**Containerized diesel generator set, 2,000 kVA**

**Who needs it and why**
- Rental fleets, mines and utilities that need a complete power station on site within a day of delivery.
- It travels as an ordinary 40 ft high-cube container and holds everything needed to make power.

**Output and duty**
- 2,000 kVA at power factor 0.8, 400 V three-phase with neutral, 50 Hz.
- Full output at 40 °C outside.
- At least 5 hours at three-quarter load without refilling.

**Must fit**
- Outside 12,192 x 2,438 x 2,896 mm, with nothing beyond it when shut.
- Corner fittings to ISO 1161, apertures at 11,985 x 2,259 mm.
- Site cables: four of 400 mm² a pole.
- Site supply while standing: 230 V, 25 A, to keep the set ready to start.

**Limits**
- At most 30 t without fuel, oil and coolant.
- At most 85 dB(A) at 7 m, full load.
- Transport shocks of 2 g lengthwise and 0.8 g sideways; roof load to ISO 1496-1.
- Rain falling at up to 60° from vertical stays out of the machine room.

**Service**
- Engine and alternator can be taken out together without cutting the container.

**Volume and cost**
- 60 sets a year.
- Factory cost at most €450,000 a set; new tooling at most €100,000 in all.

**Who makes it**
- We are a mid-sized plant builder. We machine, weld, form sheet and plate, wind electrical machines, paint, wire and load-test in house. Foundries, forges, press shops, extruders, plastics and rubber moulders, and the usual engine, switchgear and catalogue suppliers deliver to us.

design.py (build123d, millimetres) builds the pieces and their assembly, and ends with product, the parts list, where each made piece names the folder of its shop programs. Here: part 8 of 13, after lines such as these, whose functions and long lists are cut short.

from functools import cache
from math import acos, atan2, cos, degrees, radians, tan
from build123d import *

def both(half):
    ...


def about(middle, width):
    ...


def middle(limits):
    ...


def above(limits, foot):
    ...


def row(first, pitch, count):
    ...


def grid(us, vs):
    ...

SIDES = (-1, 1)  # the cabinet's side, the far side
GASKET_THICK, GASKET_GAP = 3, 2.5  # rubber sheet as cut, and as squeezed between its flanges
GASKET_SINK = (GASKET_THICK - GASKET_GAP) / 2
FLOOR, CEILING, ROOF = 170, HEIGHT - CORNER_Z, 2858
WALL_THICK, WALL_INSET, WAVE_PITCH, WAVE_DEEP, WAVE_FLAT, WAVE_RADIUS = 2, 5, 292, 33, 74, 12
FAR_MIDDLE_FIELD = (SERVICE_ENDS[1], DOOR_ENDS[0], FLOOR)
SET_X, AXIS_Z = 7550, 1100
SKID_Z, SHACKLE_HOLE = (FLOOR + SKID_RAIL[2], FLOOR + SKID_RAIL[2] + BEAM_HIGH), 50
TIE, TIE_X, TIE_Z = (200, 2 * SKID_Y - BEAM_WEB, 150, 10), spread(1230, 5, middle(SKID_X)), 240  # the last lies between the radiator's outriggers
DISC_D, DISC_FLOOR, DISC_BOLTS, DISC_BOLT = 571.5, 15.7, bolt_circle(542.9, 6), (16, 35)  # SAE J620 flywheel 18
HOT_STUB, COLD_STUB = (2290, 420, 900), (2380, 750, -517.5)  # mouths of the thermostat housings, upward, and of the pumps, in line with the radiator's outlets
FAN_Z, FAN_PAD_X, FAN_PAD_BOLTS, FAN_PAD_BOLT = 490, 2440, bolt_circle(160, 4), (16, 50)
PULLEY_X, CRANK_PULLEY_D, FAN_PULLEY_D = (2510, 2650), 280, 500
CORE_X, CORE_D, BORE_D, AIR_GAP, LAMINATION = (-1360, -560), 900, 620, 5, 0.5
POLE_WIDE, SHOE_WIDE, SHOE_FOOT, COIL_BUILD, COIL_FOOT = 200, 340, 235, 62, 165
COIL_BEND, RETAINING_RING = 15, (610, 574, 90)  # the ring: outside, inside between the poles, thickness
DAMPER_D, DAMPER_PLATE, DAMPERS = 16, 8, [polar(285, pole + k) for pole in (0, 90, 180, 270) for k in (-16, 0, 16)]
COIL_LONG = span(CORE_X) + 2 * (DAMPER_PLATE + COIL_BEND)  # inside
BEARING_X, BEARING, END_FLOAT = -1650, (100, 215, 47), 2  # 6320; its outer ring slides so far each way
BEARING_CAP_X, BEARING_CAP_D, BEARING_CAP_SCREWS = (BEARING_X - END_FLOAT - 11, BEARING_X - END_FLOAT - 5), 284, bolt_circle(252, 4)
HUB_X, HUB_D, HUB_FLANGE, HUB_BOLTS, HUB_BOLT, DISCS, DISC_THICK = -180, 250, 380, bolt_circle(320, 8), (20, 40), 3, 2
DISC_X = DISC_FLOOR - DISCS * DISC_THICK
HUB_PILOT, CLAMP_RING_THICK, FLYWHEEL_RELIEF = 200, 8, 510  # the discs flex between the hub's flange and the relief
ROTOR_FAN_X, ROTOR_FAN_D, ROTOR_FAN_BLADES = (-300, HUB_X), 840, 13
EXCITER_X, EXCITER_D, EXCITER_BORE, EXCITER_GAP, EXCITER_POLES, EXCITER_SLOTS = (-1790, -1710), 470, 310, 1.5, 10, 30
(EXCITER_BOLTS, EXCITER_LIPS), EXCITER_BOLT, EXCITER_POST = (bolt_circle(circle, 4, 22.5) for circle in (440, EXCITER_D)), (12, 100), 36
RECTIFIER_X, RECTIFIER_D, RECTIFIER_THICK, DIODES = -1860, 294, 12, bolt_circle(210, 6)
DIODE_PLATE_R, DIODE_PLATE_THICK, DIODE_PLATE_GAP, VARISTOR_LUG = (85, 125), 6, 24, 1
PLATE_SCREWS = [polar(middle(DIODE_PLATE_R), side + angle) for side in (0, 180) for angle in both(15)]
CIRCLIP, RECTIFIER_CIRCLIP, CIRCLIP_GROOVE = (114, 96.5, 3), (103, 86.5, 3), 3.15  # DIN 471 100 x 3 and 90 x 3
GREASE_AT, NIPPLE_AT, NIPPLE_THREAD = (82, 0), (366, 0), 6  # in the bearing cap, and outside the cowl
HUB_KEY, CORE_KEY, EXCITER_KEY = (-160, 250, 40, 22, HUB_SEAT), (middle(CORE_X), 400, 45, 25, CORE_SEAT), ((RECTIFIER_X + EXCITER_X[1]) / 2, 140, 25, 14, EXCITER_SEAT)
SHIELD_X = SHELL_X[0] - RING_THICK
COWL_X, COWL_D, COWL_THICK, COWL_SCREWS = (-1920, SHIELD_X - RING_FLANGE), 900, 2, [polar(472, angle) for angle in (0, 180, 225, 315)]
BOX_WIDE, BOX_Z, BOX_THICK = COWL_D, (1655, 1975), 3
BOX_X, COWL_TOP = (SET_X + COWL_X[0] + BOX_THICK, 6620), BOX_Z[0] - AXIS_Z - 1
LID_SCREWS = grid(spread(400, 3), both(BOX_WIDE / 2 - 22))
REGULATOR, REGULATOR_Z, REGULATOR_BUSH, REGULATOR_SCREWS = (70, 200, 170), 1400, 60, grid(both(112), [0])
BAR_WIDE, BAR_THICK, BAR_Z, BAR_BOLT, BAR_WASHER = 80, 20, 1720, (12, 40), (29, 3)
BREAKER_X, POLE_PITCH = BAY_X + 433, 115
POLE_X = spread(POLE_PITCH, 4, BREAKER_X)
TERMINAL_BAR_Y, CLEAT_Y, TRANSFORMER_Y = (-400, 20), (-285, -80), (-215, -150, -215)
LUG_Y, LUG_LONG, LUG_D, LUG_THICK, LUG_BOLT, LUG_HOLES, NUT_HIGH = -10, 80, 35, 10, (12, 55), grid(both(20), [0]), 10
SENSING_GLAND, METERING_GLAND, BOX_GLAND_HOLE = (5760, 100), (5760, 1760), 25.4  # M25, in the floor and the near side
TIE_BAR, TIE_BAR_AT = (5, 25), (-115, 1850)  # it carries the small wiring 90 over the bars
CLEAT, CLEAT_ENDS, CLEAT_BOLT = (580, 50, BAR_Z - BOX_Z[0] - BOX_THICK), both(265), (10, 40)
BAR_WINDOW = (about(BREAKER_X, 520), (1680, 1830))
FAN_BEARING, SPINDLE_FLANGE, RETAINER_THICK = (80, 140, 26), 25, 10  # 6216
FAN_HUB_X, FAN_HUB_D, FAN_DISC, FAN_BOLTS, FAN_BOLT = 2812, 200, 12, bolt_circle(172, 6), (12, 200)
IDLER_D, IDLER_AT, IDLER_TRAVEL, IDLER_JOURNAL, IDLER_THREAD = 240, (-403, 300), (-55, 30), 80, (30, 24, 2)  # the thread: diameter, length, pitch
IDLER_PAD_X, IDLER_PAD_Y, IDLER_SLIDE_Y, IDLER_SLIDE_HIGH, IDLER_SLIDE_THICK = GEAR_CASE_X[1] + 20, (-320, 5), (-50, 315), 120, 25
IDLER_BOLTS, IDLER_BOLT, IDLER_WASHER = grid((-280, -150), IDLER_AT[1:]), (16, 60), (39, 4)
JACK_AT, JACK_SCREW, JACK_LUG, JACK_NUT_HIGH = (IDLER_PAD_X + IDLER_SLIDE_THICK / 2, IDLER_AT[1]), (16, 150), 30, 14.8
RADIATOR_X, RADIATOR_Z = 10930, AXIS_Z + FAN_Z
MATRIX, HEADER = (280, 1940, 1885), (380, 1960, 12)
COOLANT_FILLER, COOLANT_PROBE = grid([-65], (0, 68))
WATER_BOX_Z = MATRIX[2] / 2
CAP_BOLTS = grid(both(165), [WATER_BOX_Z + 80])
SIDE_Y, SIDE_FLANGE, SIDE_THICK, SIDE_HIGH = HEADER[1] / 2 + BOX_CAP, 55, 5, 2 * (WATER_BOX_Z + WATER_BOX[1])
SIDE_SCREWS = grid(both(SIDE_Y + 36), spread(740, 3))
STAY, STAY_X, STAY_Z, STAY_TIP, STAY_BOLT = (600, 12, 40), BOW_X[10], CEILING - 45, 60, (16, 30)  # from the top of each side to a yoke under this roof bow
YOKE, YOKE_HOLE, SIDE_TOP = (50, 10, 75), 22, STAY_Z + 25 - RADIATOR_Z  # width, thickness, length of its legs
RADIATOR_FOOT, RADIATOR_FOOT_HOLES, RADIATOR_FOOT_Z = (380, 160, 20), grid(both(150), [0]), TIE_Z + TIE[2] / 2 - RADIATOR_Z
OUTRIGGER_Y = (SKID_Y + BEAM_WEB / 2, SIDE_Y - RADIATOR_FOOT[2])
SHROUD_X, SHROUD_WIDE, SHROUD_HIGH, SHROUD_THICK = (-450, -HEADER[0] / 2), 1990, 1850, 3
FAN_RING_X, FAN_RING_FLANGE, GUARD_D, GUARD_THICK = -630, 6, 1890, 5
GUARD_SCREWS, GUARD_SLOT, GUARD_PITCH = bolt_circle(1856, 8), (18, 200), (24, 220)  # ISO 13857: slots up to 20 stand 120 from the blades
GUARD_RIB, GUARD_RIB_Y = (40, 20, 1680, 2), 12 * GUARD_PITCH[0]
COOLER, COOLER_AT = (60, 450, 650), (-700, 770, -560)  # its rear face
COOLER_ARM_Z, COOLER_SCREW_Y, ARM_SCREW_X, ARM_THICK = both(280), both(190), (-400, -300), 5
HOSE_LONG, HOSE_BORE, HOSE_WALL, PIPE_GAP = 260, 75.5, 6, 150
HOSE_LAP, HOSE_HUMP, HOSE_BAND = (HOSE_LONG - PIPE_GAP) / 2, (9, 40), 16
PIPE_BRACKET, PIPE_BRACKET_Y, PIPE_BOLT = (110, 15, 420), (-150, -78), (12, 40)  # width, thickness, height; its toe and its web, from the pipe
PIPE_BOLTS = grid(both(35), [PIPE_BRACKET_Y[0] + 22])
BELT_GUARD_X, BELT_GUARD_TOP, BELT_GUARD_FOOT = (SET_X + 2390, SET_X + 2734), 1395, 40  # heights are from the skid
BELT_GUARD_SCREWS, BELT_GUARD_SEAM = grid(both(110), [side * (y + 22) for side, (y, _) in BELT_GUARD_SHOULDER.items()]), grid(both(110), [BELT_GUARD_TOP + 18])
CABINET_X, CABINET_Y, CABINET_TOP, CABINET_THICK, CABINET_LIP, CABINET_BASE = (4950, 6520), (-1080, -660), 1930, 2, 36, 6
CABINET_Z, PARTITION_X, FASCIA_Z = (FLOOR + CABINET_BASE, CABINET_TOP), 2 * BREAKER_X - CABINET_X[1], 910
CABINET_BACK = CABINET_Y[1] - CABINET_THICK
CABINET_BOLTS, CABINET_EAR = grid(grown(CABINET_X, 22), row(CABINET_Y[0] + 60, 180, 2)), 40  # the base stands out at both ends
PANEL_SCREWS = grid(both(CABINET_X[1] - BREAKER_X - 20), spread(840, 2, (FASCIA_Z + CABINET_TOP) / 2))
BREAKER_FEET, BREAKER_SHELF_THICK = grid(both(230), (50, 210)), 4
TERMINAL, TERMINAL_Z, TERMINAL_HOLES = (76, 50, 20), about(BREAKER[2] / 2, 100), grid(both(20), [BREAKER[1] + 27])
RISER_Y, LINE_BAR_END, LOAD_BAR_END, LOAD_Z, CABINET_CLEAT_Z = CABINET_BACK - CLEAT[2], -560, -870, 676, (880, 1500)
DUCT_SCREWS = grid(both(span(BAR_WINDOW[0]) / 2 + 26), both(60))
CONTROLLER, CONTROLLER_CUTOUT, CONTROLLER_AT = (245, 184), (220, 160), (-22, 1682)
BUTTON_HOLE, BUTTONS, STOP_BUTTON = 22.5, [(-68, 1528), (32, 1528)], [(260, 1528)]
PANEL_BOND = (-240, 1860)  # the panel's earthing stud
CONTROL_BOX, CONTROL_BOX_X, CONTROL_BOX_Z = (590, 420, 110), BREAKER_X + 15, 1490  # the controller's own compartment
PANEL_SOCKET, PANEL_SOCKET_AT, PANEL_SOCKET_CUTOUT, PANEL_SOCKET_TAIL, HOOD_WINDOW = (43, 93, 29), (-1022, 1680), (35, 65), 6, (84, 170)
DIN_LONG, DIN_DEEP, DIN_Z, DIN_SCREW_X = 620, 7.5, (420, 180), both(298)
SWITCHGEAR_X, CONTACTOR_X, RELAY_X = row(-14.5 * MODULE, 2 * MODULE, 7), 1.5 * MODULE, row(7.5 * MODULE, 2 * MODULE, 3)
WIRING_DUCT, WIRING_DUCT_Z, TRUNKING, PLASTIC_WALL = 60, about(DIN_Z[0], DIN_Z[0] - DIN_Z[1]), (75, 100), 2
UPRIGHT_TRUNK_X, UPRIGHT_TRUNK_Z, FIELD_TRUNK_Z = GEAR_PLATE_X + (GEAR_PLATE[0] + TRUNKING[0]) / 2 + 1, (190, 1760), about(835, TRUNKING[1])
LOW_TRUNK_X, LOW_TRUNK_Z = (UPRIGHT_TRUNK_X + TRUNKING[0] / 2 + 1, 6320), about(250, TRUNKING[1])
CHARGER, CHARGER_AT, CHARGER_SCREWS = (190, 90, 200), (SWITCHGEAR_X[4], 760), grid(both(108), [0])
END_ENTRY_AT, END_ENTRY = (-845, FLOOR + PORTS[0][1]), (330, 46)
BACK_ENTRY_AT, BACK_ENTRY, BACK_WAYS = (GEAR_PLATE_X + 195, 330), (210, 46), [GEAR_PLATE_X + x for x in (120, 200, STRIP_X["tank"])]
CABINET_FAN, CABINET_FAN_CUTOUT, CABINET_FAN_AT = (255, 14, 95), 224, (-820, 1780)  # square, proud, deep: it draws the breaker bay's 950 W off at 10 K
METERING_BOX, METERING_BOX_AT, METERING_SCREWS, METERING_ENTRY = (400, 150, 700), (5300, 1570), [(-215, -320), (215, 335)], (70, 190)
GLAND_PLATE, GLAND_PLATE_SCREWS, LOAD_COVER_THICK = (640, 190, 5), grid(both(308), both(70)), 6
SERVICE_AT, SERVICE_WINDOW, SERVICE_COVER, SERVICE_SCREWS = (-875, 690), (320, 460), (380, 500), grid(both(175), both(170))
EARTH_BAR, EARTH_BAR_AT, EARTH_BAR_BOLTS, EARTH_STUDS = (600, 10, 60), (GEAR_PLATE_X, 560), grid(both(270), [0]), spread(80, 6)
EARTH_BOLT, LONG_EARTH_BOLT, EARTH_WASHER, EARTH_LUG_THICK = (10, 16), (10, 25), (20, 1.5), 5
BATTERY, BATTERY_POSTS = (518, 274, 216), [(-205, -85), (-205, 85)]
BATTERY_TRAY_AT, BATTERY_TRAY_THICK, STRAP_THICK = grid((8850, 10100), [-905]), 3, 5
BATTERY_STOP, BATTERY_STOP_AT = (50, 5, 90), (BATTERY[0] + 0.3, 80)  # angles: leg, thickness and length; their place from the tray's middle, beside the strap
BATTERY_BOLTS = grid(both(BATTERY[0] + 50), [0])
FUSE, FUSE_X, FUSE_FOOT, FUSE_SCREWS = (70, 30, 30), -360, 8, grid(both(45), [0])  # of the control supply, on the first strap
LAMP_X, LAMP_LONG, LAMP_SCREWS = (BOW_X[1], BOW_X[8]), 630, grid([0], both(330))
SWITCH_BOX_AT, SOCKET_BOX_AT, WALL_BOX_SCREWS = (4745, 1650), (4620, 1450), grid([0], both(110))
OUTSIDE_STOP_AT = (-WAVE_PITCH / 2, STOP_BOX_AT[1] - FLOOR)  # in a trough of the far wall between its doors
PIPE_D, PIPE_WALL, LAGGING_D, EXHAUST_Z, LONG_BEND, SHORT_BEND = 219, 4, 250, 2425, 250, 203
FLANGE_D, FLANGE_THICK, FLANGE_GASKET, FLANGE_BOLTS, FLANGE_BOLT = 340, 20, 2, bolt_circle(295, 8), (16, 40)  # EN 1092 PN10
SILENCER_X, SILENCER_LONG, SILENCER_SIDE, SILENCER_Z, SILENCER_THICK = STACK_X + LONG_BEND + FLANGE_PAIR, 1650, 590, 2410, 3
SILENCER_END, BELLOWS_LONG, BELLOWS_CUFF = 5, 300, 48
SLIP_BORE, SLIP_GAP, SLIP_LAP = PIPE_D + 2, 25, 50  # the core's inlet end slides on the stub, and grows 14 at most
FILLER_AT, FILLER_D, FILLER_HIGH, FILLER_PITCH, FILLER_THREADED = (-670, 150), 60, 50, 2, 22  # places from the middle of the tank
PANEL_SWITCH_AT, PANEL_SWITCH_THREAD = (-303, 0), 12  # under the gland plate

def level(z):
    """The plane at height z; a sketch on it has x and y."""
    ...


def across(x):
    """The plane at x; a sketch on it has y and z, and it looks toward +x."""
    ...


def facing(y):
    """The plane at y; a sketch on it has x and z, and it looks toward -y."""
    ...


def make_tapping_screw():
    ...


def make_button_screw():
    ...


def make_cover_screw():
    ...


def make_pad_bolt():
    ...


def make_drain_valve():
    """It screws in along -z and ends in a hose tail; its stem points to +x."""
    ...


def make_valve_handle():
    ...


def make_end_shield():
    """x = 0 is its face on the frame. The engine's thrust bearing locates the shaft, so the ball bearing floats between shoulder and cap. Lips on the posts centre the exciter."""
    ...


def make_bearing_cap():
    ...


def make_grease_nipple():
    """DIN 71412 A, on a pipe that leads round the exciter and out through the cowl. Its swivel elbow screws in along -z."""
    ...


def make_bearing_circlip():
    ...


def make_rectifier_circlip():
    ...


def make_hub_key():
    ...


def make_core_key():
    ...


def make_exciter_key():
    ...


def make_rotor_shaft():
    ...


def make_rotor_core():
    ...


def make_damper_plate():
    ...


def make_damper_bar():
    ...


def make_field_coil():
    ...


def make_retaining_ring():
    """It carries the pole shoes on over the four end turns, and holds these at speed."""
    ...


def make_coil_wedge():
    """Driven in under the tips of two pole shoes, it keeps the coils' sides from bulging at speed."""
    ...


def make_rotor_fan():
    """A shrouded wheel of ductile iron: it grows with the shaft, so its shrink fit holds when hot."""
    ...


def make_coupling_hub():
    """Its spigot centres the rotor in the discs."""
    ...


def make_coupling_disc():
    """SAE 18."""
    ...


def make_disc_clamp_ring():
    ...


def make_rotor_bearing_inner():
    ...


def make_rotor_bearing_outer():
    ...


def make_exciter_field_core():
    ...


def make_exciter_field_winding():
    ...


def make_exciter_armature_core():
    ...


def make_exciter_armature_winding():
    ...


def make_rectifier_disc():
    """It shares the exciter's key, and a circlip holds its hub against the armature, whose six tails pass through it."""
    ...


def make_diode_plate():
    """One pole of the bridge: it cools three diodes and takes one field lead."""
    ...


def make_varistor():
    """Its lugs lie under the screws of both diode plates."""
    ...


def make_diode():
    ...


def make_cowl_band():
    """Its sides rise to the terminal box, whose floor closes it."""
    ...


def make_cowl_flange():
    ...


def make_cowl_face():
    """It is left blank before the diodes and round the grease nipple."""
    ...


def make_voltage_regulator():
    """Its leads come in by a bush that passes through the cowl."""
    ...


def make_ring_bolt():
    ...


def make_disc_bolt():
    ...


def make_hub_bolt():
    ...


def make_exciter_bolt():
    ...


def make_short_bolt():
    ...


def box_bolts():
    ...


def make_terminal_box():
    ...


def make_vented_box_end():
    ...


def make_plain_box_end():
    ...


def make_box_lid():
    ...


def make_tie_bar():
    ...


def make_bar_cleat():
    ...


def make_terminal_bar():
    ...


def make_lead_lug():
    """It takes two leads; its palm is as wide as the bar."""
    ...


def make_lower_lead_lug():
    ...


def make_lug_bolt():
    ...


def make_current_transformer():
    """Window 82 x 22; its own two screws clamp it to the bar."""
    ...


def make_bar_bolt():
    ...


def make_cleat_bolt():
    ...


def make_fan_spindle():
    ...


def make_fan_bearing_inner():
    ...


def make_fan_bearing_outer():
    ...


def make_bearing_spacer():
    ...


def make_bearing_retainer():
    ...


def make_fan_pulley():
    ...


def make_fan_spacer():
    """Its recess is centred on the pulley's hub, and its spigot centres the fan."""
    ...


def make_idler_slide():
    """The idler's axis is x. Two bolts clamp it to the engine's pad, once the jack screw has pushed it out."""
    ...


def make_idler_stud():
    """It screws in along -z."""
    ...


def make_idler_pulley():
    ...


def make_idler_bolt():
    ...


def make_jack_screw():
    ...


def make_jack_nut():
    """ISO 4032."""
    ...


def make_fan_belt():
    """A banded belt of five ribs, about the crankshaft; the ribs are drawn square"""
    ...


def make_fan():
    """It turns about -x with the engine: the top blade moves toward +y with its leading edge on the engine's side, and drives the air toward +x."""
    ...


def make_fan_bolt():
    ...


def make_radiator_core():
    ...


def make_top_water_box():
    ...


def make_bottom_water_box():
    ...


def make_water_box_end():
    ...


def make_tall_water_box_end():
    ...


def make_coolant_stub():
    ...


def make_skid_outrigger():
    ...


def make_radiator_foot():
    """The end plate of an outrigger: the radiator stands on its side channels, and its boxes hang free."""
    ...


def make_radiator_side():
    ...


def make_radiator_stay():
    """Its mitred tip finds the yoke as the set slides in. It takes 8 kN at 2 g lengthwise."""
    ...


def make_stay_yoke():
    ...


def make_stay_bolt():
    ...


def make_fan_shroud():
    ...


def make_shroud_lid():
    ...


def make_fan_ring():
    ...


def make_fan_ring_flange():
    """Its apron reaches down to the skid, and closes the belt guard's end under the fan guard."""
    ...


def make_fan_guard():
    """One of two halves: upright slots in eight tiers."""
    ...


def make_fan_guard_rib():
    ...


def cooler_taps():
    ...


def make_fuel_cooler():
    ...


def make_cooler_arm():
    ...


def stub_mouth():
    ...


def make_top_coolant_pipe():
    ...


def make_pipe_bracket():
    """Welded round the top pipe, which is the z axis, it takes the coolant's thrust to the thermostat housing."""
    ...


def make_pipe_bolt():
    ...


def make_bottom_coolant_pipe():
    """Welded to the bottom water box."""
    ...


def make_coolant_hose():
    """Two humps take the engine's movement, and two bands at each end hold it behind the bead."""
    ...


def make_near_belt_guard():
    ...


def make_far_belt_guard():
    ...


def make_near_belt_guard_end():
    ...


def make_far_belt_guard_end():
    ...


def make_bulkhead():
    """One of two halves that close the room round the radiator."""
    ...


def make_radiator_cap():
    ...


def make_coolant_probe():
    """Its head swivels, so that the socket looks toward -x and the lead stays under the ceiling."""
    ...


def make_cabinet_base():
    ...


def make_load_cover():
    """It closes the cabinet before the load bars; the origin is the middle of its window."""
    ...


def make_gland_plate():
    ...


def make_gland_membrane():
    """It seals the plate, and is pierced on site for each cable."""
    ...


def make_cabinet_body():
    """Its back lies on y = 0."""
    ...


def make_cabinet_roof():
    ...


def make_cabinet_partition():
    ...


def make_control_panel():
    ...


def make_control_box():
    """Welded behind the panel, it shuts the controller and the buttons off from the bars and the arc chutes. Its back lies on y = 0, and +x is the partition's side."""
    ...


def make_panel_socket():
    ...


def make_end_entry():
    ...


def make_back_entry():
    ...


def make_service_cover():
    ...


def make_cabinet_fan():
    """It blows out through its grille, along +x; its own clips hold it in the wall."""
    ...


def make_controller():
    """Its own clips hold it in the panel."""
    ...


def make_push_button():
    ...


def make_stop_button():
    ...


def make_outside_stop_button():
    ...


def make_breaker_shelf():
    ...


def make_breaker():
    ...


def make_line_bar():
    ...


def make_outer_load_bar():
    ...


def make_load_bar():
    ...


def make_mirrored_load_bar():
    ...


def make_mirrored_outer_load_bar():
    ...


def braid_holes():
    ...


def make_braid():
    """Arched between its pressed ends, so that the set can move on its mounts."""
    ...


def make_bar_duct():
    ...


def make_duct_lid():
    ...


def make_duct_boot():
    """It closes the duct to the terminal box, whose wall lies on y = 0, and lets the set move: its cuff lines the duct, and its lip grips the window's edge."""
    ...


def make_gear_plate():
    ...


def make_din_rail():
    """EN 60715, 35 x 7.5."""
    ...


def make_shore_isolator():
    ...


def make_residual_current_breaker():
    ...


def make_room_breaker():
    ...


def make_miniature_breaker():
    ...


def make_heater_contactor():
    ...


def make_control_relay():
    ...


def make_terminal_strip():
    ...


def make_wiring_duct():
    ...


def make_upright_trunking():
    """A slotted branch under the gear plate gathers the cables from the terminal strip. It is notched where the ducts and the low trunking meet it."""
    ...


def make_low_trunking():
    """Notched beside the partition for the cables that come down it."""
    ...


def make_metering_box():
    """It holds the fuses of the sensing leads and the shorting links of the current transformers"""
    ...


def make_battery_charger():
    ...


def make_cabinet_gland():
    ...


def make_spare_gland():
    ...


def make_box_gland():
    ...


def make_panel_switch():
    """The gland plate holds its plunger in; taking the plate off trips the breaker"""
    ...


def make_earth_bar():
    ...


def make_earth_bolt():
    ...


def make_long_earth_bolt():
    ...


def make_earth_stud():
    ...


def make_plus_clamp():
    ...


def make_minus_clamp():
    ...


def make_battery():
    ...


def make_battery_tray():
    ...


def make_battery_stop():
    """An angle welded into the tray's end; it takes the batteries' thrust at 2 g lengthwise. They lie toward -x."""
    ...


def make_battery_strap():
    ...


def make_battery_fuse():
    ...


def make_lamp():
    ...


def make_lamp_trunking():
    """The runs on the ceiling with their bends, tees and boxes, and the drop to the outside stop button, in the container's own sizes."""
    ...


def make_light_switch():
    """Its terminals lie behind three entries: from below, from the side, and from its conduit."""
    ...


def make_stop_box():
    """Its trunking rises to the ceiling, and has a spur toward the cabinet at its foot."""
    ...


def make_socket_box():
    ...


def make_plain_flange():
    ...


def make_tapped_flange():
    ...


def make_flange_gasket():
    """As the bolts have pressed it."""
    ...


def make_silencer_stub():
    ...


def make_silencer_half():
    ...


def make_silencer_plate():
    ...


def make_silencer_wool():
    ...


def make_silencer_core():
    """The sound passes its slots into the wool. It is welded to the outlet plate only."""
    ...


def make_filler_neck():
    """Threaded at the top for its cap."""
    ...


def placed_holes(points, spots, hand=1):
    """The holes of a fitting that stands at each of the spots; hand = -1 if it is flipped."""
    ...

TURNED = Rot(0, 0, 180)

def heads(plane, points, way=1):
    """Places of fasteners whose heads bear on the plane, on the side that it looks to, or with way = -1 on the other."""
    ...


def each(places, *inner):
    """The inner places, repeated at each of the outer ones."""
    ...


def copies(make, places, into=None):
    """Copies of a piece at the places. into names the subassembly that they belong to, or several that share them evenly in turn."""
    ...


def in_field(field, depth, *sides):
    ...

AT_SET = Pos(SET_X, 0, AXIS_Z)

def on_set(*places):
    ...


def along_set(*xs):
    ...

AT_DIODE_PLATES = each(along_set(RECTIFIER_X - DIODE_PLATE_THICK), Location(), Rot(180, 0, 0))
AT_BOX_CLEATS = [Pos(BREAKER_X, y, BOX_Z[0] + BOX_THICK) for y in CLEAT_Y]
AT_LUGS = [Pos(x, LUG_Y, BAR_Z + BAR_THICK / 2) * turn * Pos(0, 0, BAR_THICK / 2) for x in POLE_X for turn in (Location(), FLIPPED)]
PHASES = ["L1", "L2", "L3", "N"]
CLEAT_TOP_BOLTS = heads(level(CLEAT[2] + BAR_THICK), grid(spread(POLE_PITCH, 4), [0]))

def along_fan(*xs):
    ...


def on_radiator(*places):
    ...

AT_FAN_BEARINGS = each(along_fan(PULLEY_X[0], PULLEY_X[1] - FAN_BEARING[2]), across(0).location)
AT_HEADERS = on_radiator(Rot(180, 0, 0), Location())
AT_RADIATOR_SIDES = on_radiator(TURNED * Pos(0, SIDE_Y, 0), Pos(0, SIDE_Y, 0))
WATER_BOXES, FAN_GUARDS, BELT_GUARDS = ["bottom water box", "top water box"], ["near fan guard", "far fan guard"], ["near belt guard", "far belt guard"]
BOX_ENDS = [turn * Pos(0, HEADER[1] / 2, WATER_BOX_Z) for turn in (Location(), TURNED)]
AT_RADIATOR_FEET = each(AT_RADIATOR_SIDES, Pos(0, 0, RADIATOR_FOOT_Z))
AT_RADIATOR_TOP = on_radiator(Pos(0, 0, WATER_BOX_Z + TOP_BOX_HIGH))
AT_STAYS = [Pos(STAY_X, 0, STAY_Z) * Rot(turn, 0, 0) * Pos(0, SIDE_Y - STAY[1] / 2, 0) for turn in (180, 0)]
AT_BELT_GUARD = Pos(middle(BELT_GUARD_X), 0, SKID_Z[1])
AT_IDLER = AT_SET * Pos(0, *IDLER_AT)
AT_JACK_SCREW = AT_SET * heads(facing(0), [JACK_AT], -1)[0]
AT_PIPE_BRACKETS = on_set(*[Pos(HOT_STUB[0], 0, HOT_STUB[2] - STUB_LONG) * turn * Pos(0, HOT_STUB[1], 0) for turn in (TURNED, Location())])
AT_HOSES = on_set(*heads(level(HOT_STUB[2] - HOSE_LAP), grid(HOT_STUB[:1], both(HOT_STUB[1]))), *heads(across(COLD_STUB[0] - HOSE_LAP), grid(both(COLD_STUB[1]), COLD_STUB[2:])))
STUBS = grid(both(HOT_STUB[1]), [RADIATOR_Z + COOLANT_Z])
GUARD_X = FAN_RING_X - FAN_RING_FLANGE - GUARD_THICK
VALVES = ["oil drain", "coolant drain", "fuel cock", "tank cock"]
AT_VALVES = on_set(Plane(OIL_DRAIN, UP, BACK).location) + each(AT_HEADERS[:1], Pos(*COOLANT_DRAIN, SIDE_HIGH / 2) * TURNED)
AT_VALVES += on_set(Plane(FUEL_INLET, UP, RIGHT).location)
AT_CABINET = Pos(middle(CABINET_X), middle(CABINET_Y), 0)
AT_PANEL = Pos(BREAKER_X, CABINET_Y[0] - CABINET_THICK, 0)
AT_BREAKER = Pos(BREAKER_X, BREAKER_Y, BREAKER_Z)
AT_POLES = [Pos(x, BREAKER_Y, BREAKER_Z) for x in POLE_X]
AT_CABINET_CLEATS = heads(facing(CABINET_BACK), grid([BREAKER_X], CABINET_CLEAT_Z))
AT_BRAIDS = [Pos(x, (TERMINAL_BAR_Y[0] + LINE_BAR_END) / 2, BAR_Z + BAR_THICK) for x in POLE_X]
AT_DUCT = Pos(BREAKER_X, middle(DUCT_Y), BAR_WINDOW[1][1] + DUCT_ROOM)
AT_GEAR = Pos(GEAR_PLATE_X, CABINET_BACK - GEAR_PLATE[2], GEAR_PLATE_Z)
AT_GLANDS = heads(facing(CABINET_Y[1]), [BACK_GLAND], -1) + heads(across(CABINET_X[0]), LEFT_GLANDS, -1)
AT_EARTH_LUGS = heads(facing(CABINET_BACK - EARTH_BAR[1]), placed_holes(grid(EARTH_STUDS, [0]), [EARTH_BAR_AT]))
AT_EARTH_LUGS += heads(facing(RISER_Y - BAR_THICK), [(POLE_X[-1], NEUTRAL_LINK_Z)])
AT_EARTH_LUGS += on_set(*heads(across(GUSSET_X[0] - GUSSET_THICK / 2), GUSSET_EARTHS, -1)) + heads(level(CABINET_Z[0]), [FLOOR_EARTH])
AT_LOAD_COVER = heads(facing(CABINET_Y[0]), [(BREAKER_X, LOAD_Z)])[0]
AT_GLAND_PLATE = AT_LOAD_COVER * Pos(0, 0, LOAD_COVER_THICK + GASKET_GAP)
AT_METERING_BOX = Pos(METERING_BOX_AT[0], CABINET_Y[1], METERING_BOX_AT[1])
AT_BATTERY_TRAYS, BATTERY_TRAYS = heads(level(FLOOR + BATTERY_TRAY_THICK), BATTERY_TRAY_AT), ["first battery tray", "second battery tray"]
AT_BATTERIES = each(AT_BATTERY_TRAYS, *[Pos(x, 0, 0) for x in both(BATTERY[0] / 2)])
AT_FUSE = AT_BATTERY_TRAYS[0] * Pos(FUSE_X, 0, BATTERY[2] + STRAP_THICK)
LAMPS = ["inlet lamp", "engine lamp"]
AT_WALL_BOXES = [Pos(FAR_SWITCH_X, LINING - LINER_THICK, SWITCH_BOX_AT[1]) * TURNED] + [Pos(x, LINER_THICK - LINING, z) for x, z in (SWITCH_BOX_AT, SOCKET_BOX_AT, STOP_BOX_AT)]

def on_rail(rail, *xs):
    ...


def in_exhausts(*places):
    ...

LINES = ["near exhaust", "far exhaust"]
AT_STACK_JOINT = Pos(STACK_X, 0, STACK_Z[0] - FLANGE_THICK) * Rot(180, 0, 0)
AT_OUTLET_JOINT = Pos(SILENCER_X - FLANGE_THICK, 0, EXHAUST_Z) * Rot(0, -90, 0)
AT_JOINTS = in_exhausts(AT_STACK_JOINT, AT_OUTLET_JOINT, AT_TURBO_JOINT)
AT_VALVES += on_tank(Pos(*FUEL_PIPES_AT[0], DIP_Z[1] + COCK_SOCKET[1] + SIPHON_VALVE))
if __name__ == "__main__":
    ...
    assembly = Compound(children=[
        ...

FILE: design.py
        *copies(make_end_shield, along_set(SHIELD_X)),  # End shield
        *copies(make_bearing_cap, along_set(BEARING_CAP_X[0])),  # Bearing cap
        *copies(make_button_screw, on_set(*heads(across(BEARING_CAP_X[0]), BEARING_CAP_SCREWS, -1)), "bearing cap"),  # Button screw
        *copies(make_rotor_bearing_outer, on_set(across(BEARING_X).location)),  # Rotor bearing outer
        *copies(make_rotor_bearing_inner, on_set(across(BEARING_X).location), "crankshaft"),  # Rotor bearing inner
        *copies(make_bearing_circlip, on_set(across(BEARING_X - CIRCLIP[2]).location), "crankshaft"),  # Bearing circlip
        *copies(make_grease_nipple, on_set(*heads(across(BEARING_CAP_X[0]), [GREASE_AT], -1))),  # Grease nipple
        *copies(make_rotor_shaft, [AT_SET], "crankshaft"),  # Rotor shaft
        *copies(make_hub_key, along_set(HUB_KEY[0]), "crankshaft"),  # Hub key
        *copies(make_core_key, along_set(CORE_KEY[0]), "crankshaft"),  # Core key
        *copies(make_exciter_key, along_set(EXCITER_KEY[0]), "crankshaft"),  # Exciter key
        *copies(make_rotor_core, along_set(CORE_X[0]), "crankshaft"),  # Rotor core
        *copies(make_damper_plate, along_set(CORE_X[0] - DAMPER_PLATE, CORE_X[1]), "crankshaft"),  # Damper plate
        *copies(make_damper_bar, on_set(*[Pos(CORE_X[0] - DAMPER_PLATE, y, z) for y, z in DAMPERS]), "crankshaft"),  # Damper bar
        *copies(make_field_coil, each(along_set(middle(CORE_X)), *[Rot(a, 0, 0) * Pos(0, 0, COIL_FOOT) for a in row(0, 90, 4)]), "crankshaft"),  # Field coil
        *copies(make_coil_wedge, each(along_set(middle(CORE_X)), *[Rot(a, 0, 0) for a in row(0, 90, 4)]), "crankshaft"),  # Coil wedge
        *copies(make_retaining_ring, along_set(*about(middle(CORE_X) - RETAINING_RING[2] / 2, COIL_LONG + COIL_BUILD)), "crankshaft"),  # Retaining ring
        *copies(make_rotor_fan, along_set(ROTOR_FAN_X[0]), "crankshaft"),  # Rotor fan
        *copies(make_coupling_hub, along_set(HUB_X), "crankshaft"),  # Coupling hub
        *copies(make_coupling_disc, along_set(*row(DISC_X, DISC_THICK, DISCS)), "crankshaft"),  # Coupling disc
        *copies(make_disc_clamp_ring, along_set(DISC_FLOOR), "crankshaft"),  # Disc clamp ring
        *copies(make_hub_bolt, on_set(*heads(across(DISC_FLOOR + CLAMP_RING_THICK), HUB_BOLTS)), "crankshaft"),  # Hub bolt
        *copies(make_disc_bolt, on_set(*heads(across(DISC_X), DISC_BOLTS, -1)), "crankshaft"),  # Disc bolt
        *copies(make_exciter_armature_core, along_set(EXCITER_X[0]), "crankshaft"),  # Exciter armature core
        *copies(make_exciter_armature_winding, along_set(EXCITER_X[0]), "crankshaft"),  # Exciter armature winding
        *copies(make_rectifier_disc, along_set(RECTIFIER_X), "crankshaft"),  # Rectifier disc
        *copies(make_rectifier_circlip, on_set(across(RECTIFIER_X - RECTIFIER_CIRCLIP[2]).location), "crankshaft"),  # Rectifier circlip
        *copies(make_diode_plate, AT_DIODE_PLATES, "crankshaft"),  # Diode plate
        *copies(make_diode, each(AT_DIODE_PLATES[:1], *heads(across(0), DIODES, -1)), "crankshaft"),  # Diode
        *copies(make_varistor, AT_DIODE_PLATES, "crankshaft"),  # Varistor
        *copies(make_button_screw, each(AT_DIODE_PLATES[:1], *heads(across(-VARISTOR_LUG), PLATE_SCREWS, -1)), "crankshaft"),  # Button screw
        *copies(make_exciter_field_core, along_set(EXCITER_X[0])),  # Exciter field core
        *copies(make_exciter_field_winding, along_set(EXCITER_X[0])),  # Exciter field winding
        *copies(make_exciter_bolt, on_set(*heads(across(EXCITER_X[0]), EXCITER_BOLTS, -1))),  # Exciter bolt
        *copies(make_cowl_flange, along_set(COWL_X[1] - COWL_THICK)),  # Cowl flange
        *copies(make_cowl_band, along_set(COWL_X[0] + COWL_THICK)),  # Cowl band
        *copies(make_cowl_face, along_set(COWL_X[0])),  # Cowl face
        *copies(make_button_screw, on_set(*heads(across(COWL_X[1] - COWL_THICK), COWL_SCREWS, -1)), "cowl"),  # Button screw
        *copies(make_voltage_regulator, [Pos(SET_X + COWL_X[0], 0, REGULATOR_Z)]),  # Voltage regulator
        *copies(make_tapping_screw, each([Pos(SET_X + COWL_X[0], 0, REGULATOR_Z)], *heads(across(-3), REGULATOR_SCREWS, -1)), "cowl"),  # Tapping screw
        *copies(make_terminal_box, [Pos(BOX_X[0], 0, BOX_Z[0])]),  # Terminal box
        *copies(make_vented_box_end, [Pos(BOX_X[0] - BOX_THICK, 0, BOX_Z[0])]),  # Vented box end
        *copies(make_plain_box_end, [Pos(BOX_X[1], 0, BOX_Z[0])]),  # Plain box end
        *copies(make_tie_bar, [Pos(middle(BOX_X), *TIE_BAR_AT)]),  # Tie bar

        *copies(make_box_gland, heads(level(BOX_Z[0]), [SENSING_GLAND], -1) + heads(facing(-BOX_WIDE / 2), [METERING_GLAND])),  # Box gland
        *copies(make_short_bolt, heads(level(BOX_Z[0] + BOX_THICK), box_bolts()), "saddles"),  # Short bolt
        *copies(make_box_lid, [Pos(middle(BOX_X), 0, BOX_Z[1])]),  # Box lid
        *copies(make_cover_screw, each([Pos(middle(BOX_X), 0, BOX_Z[1])], *heads(level(BOX_THICK), LID_SCREWS)), "lids"),  # Cover screw
        *copies(make_bar_cleat, AT_BOX_CLEATS, "terminal box"),  # Bar cleat
        *copies(make_short_bolt, each(AT_BOX_CLEATS, *heads(level(-BOX_THICK), grid(CLEAT_ENDS, [0]), -1)), "terminal box"),  # Short bolt
        *copies(make_cleat_bolt, each(AT_BOX_CLEATS, *CLEAT_TOP_BOLTS), "terminal box"),  # Cleat bolt
        *copies(make_terminal_bar, [Pos(x, 0, BAR_Z) for x in POLE_X], PHASES),  # Terminal bar
        *copies(make_current_transformer, [Pos(x, y, BAR_Z) for x, y in zip(POLE_X, TRANSFORMER_Y)], PHASES[:3]),  # Current transformer
        *copies(make_lead_lug, AT_LUGS[::2], PHASES),  # Lead lug
        *copies(make_lower_lead_lug, AT_LUGS[1::2], PHASES),  # Lower lead lug
        *copies(make_lug_bolt, each(AT_LUGS[::2], *heads(level(LUG_THICK), LUG_HOLES)), PHASES),  # Lug bolt

        *copies(make_fan_spindle, along_fan(FAN_PAD_X)),  # Fan spindle
        *copies(make_ring_bolt, each(along_fan(FAN_PAD_X), *heads(across(SPINDLE_FLANGE), FAN_PAD_BOLTS)), "spindle"),  # Ring bolt
        *copies(make_fan_bearing_inner, AT_FAN_BEARINGS),  # Fan bearing inner
        *copies(make_fan_bearing_outer, AT_FAN_BEARINGS, "fan"),  # Fan bearing outer
        *copies(make_bearing_spacer, along_fan(PULLEY_X[0] + FAN_BEARING[2])),  # Bearing spacer
        *copies(make_bearing_retainer, along_fan(PULLEY_X[1])),  # Bearing retainer
        *copies(make_hub_bolt, each(along_fan(PULLEY_X[1]), across(RETAINER_THICK).location), "spindle"),  # Hub bolt
        *copies(make_fan_pulley, along_fan(PULLEY_X[0]), "fan"),  # Fan pulley
        *copies(make_fan_spacer, along_fan(PULLEY_X[1]), "fan"),  # Fan spacer
        *copies(make_fan, along_fan(FAN_HUB_X), "fan"),  # Fan
        *copies(make_fan_bolt, each(along_fan(FAN_HUB_X), *heads(across(FAN_DISC), FAN_BOLTS)), "fan"),  # Fan bolt
        *copies(make_fan_belt, along_set(middle(PULLEY_X))),  # Fan belt
        *copies(make_idler_slide, [AT_IDLER * Pos(IDLER_PAD_X, 0, 0)]),  # Idler slide
        *copies(make_idler_stud, [AT_IDLER * across(IDLER_PAD_X + IDLER_SLIDE_THICK).location]),  # Idler stud
        *copies(make_idler_pulley, [AT_IDLER * Pos(PULLEY_X[0], 0, 0)], "idler"),  # Idler pulley
        *copies(make_idler_bolt, on_set(*heads(across(IDLER_PAD_X + IDLER_SLIDE_THICK), IDLER_BOLTS))),  # Idler bolt
        *copies(make_jack_screw, [AT_JACK_SCREW * Pos(0, 0, IDLER_AT[0] + IDLER_SLIDE_Y[1] + JACK_SCREW[1])]),  # Jack screw
        *copies(make_jack_nut, [AT_JACK_SCREW * Pos(0, 0, IDLER_PAD_Y[1])]),  # Jack nut
        *copies(make_near_belt_guard, [AT_BELT_GUARD]),  # Near belt guard
        *copies(make_far_belt_guard, [AT_BELT_GUARD]),  # Far belt guard
        *copies(make_near_belt_guard_end, [Pos(BELT_GUARD_X[0], 0, SKID_Z[1])]),  # Near belt guard end
        *copies(make_far_belt_guard_end, [Pos(BELT_GUARD_X[0], 0, SKID_Z[1])]),  # Far belt guard end
        *copies(make_tapping_screw, each([AT_BELT_GUARD], *heads(facing(-WALL_THICK), BELT_GUARD_SEAM)), "belt guard"),  # Tapping screw
        *copies(make_button_screw, each([AT_BELT_GUARD], *heads(level(WALL_THICK), BELT_GUARD_SCREWS)), "belt guard"),  # Button screw
        *copies(make_radiator_core, on_radiator(Location())),  # Radiator core
        *copies(make_bottom_water_box, each(AT_HEADERS[:1], Pos(0, 0, WATER_BOX_Z))),  # Bottom water box
        *copies(make_top_water_box, each(AT_HEADERS[1:], Pos(0, 0, WATER_BOX_Z))),  # Top water box
        *copies(make_water_box_end, each(AT_HEADERS[:1], *BOX_ENDS)),  # Water box end
        *copies(make_tall_water_box_end, each(AT_HEADERS[1:], *BOX_ENDS)),  # Tall water box end
        *copies(make_coolant_stub, [Pos(stub_mouth(), y, z) for y, z in STUBS]),  # Coolant stub
        *copies(make_filler_neck, each(AT_RADIATOR_TOP, Pos(COOLANT_FILLER)), WATER_BOXES[1]),  # Filler neck
        *copies(make_radiator_cap, each(AT_RADIATOR_TOP, Pos(*COOLANT_FILLER, FILLER_HIGH))),  # Radiator cap
        *copies(make_coolant_probe, each(AT_RADIATOR_TOP, Pos(COOLANT_PROBE))),  # Coolant probe
        *copies(make_drain_valve, AT_VALVES),  # Drain valve
        *copies(make_valve_handle, AT_VALVES, VALVES),  # Valve handle
        *copies(make_skid_outrigger, [Pos(RADIATOR_X, y, TIE_Z) for y in both(middle(OUTRIGGER_Y))]),  # Skid outrigger
        *copies(make_radiator_foot, each(AT_RADIATOR_FEET, facing(0).location)),  # Radiator foot
        *copies(make_pad_bolt, each(AT_RADIATOR_FEET, *heads(facing(SIDE_THICK), RADIATOR_FOOT_HOLES, -1)), "radiator"),  # Pad bolt
        *copies(make_radiator_side, AT_RADIATOR_SIDES),  # Radiator side
        *copies(make_radiator_stay, AT_STAYS),  # Radiator stay
        *copies(make_stay_yoke, [Pos(STAY_X, 0, CEILING)]),  # Stay yoke
        *copies(make_stay_bolt, each(AT_STAYS, facing(-STAY[1] / 2 - YOKE[1]).location)),  # Stay bolt
        *copies(make_short_bolt, each(AT_RADIATOR_SIDES, *heads(facing(SIDE_THICK), [(x, side * z) for x, z in CAP_BOLTS for side in SIDES], -1)), "radiator"),  # Short bolt
        *copies(make_fan_shroud, on_radiator(Location())),  # Fan shroud
        *copies(make_shroud_lid, each(AT_HEADERS, Pos(middle(SHROUD_X) - 1, 0, SHROUD_HIGH / 2))),  # Shroud lid
        *copies(make_fan_ring, on_radiator(Pos(FAN_RING_X, 0, 0))),  # Fan ring
        *copies(make_fan_ring_flange, on_radiator(Pos(FAN_RING_X - FAN_RING_FLANGE, 0, 0))),  # Fan ring flange
        *copies(make_button_screw, on_radiator(*heads(across(SHROUD_X[1] - SHROUD_THICK), SIDE_SCREWS, -1)), "shroud"),  # Button screw
        *copies(make_fan_guard, each(AT_HEADERS, Pos(GUARD_X, 0, 0)), FAN_GUARDS),  # Fan guard
        *copies(make_fan_guard_rib, each(AT_HEADERS, Pos(GUARD_X + GUARD_THICK + GUARD_RIB[0] / 2, GUARD_RIB_Y, -GUARD_RIB[2] / 2)), FAN_GUARDS),  # Fan guard rib
        *copies(make_button_screw, on_radiator(*heads(across(GUARD_X), GUARD_SCREWS, -1)), "fan guard"),  # Button screw
        *copies(make_fuel_cooler, on_radiator(Pos(COOLER_AT))),  # Fuel cooler
        *copies(make_cooler_arm, on_radiator(*[Pos(0, 0, COOLER_AT[2] + z) for z in COOLER_ARM_Z])),  # Cooler arm
        *copies(make_cover_screw, each(on_radiator(Pos(COOLER_AT)), *heads(across(ARM_THICK), cooler_taps()[1])), "cooler"),  # Cover screw
        *copies(make_cover_screw, on_radiator(*heads(facing(SHROUD_WIDE / 2 + ARM_THICK), grid(ARM_SCREW_X, above(COOLER_ARM_Z, -COOLER_AT[2])), -1)), "cooler arms"),  # Cover screw
        *copies(make_coolant_hose, AT_HOSES + heads(across(stub_mouth() + HOSE_LAP), STUBS, -1)),  # Coolant hose
        *copies(make_top_coolant_pipe, on_set(*[Pos(HOT_STUB[0], y, HOT_STUB[2] + PIPE_GAP) for y in both(HOT_STUB[1])])),  # Top coolant pipe
        *copies(make_pipe_bracket, AT_PIPE_BRACKETS),  # Pipe bracket
        *copies(make_pipe_bolt, each(AT_PIPE_BRACKETS, *heads(level(PIPE_BRACKET[1]), PIPE_BOLTS))),  # Pipe bolt
        *copies(make_bottom_coolant_pipe, on_set(*[Pos(COLD_STUB[0] + PIPE_GAP, y, COLD_STUB[2]) for y in both(COLD_STUB[1])])),  # Bottom coolant pipe
        *copies(make_bulkhead, on_radiator(Pos(HEADER[0] / 2, 0, 0), Pos(HEADER[0] / 2 + WALL_THICK, 0, 0) * TURNED)),  # Bulkhead
        *copies(make_button_screw, on_radiator(*heads(across(HEADER[0] / 2 + WALL_THICK), SIDE_SCREWS)), "bulkhead"),  # Button screw

        *copies(make_cabinet_base, [AT_CABINET * Pos(0, 0, FLOOR)]),  # Cabinet base
        *copies(make_short_bolt, heads(level(CABINET_Z[0]), CABINET_BOLTS), "cabinet base"),  # Short bolt
        *copies(make_cabinet_body, [Pos(middle(CABINET_X), CABINET_Y[1], CABINET_Z[0])]),  # Cabinet body
        *copies(make_cabinet_roof, [AT_CABINET * Pos(0, 0, CABINET_TOP)]),  # Cabinet roof
        *copies(make_cabinet_partition, [Pos(PARTITION_X, CABINET_Y[1], CABINET_Z[0])]),  # Cabinet partition
        *copies(make_gland_membrane, [AT_GLAND_PLATE * Pos(0, 0, -GASKET_GAP - GASKET_SINK)]),  # Gland membrane
        *copies(make_gland_plate, [AT_GLAND_PLATE]),  # Gland plate
        *copies(make_load_cover, [AT_LOAD_COVER]),  # Load cover
        *copies(make_panel_switch, each([AT_LOAD_COVER], *heads(level(0), [PANEL_SWITCH_AT], -1))),  # Panel switch
        *copies(make_cover_screw, each([AT_GLAND_PLATE], *heads(level(GLAND_PLATE[2]), GLAND_PLATE_SCREWS)), "gland plate"),  # Cover screw
        *copies(make_service_cover, [Pos(CABINET_X[1], *SERVICE_AT)]),  # Service cover
        *copies(make_tapping_screw, heads(across(CABINET_X[1] + CABINET_THICK), placed_holes(SERVICE_SCREWS, [SERVICE_AT])), "service cover"),  # Tapping screw
        *copies(make_cabinet_fan, [Pos(CABINET_X[1], *CABINET_FAN_AT)]),  # Cabinet fan
        *copies(make_metering_box, [AT_METERING_BOX]),  # Metering box
        *copies(make_tapping_screw, each([AT_METERING_BOX], *heads(facing(3), METERING_SCREWS, -1)), "metering box"),  # Tapping screw
        *copies(make_control_panel, [Pos(BREAKER_X, CABINET_Y[0], FASCIA_Z)]),  # Control panel
        *copies(make_control_box, [Pos(CONTROL_BOX_X, CABINET_Y[0] + CONTROL_BOX[2], CONTROL_BOX_Z) * TURNED]),  # Control box
        *copies(make_panel_socket, each(heads(across(CONTROL_BOX_X - CONTROL_BOX[0] / 2), [PANEL_SOCKET_AT], -1), Rot(0, 0, 90))),  # Panel socket
        *copies(make_earth_stud, each([AT_PANEL], *heads(facing(CABINET_THICK), [PANEL_BOND], -1)), "control panel"),  # Earth stud
        *copies(make_tapping_screw, each([AT_PANEL], *heads(facing(0), PANEL_SCREWS)), "control panel"),  # Tapping screw
        *copies(make_controller, [AT_PANEL * Pos(CONTROLLER_AT[0], 0, CONTROLLER_AT[1])]),  # Controller
        *copies(make_push_button, each([AT_PANEL], *heads(facing(0), BUTTONS))),  # Push button
        *copies(make_stop_button, each([AT_PANEL], *heads(facing(0), STOP_BUTTON))),  # Stop button
        *copies(make_outside_stop_button, each(in_field(FAR_MIDDLE_FIELD, WALL_INSET, 1), *heads(facing(WAVE_DEEP), [OUTSIDE_STOP_AT]))),  # Outside stop button
        *copies(make_breaker_shelf, [AT_BREAKER]),  # Breaker shelf
        *copies(make_breaker, [AT_BREAKER]),  # Breaker
        *copies(make_short_bolt, each([AT_BREAKER], *heads(level(-BREAKER_SHELF_THICK), BREAKER_FEET, -1)), "breaker"),  # Short bolt
        *copies(make_line_bar, AT_POLES),  # Line bar
        *copies(make_outer_load_bar, AT_POLES[:1]),  # Outer load bar
        *copies(make_load_bar, AT_POLES[1:2]),  # Load bar
        *copies(make_mirrored_load_bar, AT_POLES[2:3]),  # Mirrored load bar
        *copies(make_mirrored_outer_load_bar, AT_POLES[3:]),  # Mirrored outer load bar
        *copies(make_bar_bolt, [bolt for z, way in zip(TERMINAL_Z, SIDES) for bolt in each(AT_POLES, *heads(level(z + way * (TERMINAL[2] / 2 + BAR_THICK)), TERMINAL_HOLES, way))], "breaker"),  # Bar bolt
        *copies(make_bar_cleat, AT_CABINET_CLEATS, "breaker"),  # Bar cleat
        *copies(make_cleat_bolt, each(AT_CABINET_CLEATS, *CLEAT_TOP_BOLTS), "breaker"),  # Cleat bolt
        *copies(make_short_bolt, heads(facing(CABINET_Y[1]), grid(above(CLEAT_ENDS, -BREAKER_X), CABINET_CLEAT_Z), -1), "cabinet back"),  # Short bolt
        *copies(make_earth_bar, [Pos(EARTH_BAR_AT[0], CABINET_BACK, EARTH_BAR_AT[1])]),  # Earth bar
        *copies(make_earth_bolt, heads(facing(CABINET_Y[1]), placed_holes(EARTH_BAR_BOLTS, [EARTH_BAR_AT]), -1), "earth bar"),  # Earth bolt
        *copies(make_earth_bolt, each(AT_EARTH_LUGS[:-1], Pos(0, 0, EARTH_LUG_THICK)), 7 * ["earth bar"] + 2 * ["stator earth"]),  # Earth bolt
        *copies(make_long_earth_bolt, each(AT_EARTH_LUGS[-1:], Pos(0, 0, EARTH_LUG_THICK))),  # Long earth bolt
        *copies(make_cabinet_gland, AT_GLANDS[:2]),  # Cabinet gland
        *copies(make_spare_gland, AT_GLANDS[2:]),  # Spare gland
        *copies(make_end_entry, heads(across(CABINET_X[1]), [END_ENTRY_AT])),  # End entry
        *copies(make_back_entry, heads(facing(CABINET_Y[1]), [BACK_ENTRY_AT], -1)),  # Back entry
        *copies(make_braid, AT_BRAIDS),  # Braid
        *copies(make_bar_bolt, each(AT_BRAIDS, *heads(level(BAR_THICK), braid_holes())), "braids"),  # Bar bolt
        *copies(make_bar_duct, [AT_DUCT]),  # Bar duct
        *copies(make_duct_lid, [AT_DUCT]),  # Duct lid
        *copies(make_duct_boot, [Pos(BREAKER_X, -BOX_WIDE / 2, middle(BAR_WINDOW[1]))]),  # Duct boot
        *copies(make_tapping_screw, each([AT_DUCT], *heads(level(CABINET_THICK), DUCT_SCREWS)), "lids"),  # Tapping screw
        *copies(make_gear_plate, [AT_GEAR]),  # Gear plate
        *copies(make_din_rail, [AT_GEAR * Pos(0, 0, z) for z in DIN_Z]),  # Din rail
        *copies(make_battery_charger, [AT_GEAR * Pos(CHARGER_AT[0], 0, CHARGER_AT[1])]),  # Battery charger
        *copies(make_tapping_screw, each([AT_GEAR], *heads(facing(-1), grid(DIN_SCREW_X, DIN_Z)), *heads(facing(-3), placed_holes(CHARGER_SCREWS, [CHARGER_AT]))), "gear plate"),  # Tapping screw
        *copies(make_shore_isolator, on_rail(0, SWITCHGEAR_X[0])),  # Shore isolator
        *copies(make_residual_current_breaker, on_rail(0, SWITCHGEAR_X[1])),  # Residual current breaker

        *copies(make_room_breaker, on_rail(0, SWITCHGEAR_X[2])),  # Room breaker
        *copies(make_miniature_breaker, on_rail(0, *SWITCHGEAR_X[3:])),  # Miniature breaker
        *copies(make_heater_contactor, on_rail(0, CONTACTOR_X)),  # Heater contactor
        *copies(make_control_relay, on_rail(0, *RELAY_X)),  # Control relay
        *copies(make_terminal_strip, on_rail(1, 0)),  # Terminal strip
        *copies(make_wiring_duct, [AT_GEAR * Pos(0, 0, z) for z in WIRING_DUCT_Z]),  # Wiring duct
        *copies(make_upright_trunking, [Pos(UPRIGHT_TRUNK_X, CABINET_BACK, UPRIGHT_TRUNK_Z[0])]),  # Upright trunking
        *copies(make_low_trunking, [Pos(middle(LOW_TRUNK_X), CABINET_BACK, middle(LOW_TRUNK_Z))]),  # Low trunking
        *copies(make_battery_tray, each(AT_BATTERY_TRAYS, Pos(0, 0, -BATTERY_TRAY_THICK))),  # Battery tray
        *copies(make_battery_stop, each(AT_BATTERY_TRAYS, *[turn * Pos(BATTERY_STOP_AT[0], y, 0) for turn in (Location(), TURNED) for y in both(BATTERY_STOP_AT[1])]), BATTERY_TRAYS),  # Battery stop
        *copies(make_battery, AT_BATTERIES),  # Battery
        *copies(make_battery_strap, AT_BATTERY_TRAYS),  # Battery strap
        *copies(make_battery_fuse, [AT_FUSE]),  # Battery fuse
        *copies(make_cover_screw, each([AT_FUSE], *heads(level(FUSE_FOOT), FUSE_SCREWS)), "batteries"),  # Cover screw
        *copies(make_plus_clamp, each(AT_BATTERIES, Pos(*BATTERY_POSTS[0], BATTERY[2]) * TURNED)),  # Plus clamp
        *copies(make_minus_clamp, [place * Pos(*BATTERY_POSTS[1], BATTERY[2]) * Rot(0, 0, 90 * (k % 2)) for k, place in enumerate(AT_BATTERIES)]),  # Minus clamp
        *copies(make_short_bolt, each(AT_BATTERY_TRAYS, *heads(level(STRAP_THICK), BATTERY_BOLTS)), "batteries"),  # Short bolt
        *copies(make_lamp, [Pos(x, 0, CEILING) for x in LAMP_X], LAMPS),  # Lamp
        *copies(make_cover_screw, each([Pos(x, 0, CEILING) for x in LAMP_X], *heads(level(-3), LAMP_SCREWS, -1)), LAMPS),  # Cover screw
        *copies(make_lamp_trunking, [Location()]),  # Lamp trunking
        *copies(make_light_switch, AT_WALL_BOXES[:2]),  # Light switch
        *copies(make_socket_box, AT_WALL_BOXES[2:3]),  # Socket box
        *copies(make_stop_box, AT_WALL_BOXES[3:]),  # Stop box
        *copies(make_tapping_screw, each(AT_WALL_BOXES, *heads(facing(3), WALL_BOX_SCREWS, -1)), 3 * ["lighting"] + ["stop box"]),  # Tapping screw

        *copies(make_silencer_half, in_exhausts(*[Pos(SILENCER_X, 0, SILENCER_Z) * Rot(a, 0, 0) for a in (0, 180)]), LINES),  # Silencer half
        *copies(make_silencer_plate, in_exhausts(*[Pos(SILENCER_X + x, 0, SILENCER_Z) for x in (0, SILENCER_LONG - SILENCER_END)]), LINES),  # Silencer plate
        *copies(make_silencer_core, in_exhausts(Pos(SILENCER_X + SILENCER_END, 0, EXHAUST_Z)), LINES),  # Silencer core
        *copies(make_silencer_wool, in_exhausts(Pos(SILENCER_X + SILENCER_END, 0, SILENCER_Z)), LINES),  # Silencer wool
        *copies(make_silencer_stub, in_exhausts(Pos(SILENCER_X + SILENCER_LONG - SILENCER_END - SLIP_GAP - SLIP_LAP, 0, EXHAUST_Z)), LINES),  # Silencer stub
        *copies(make_tapped_flange, each(in_exhausts(AT_STACK_JOINT, AT_OUTLET_JOINT), Pos(0, 0, -FLANGE_THICK)), LINES),  # Tapped flange
        *copies(make_flange_gasket, AT_JOINTS, LINES),  # Flange gasket
        *copies(make_plain_flange, each(AT_JOINTS, Pos(0, 0, FLANGE_GASKET)), LINES),  # Plain flange
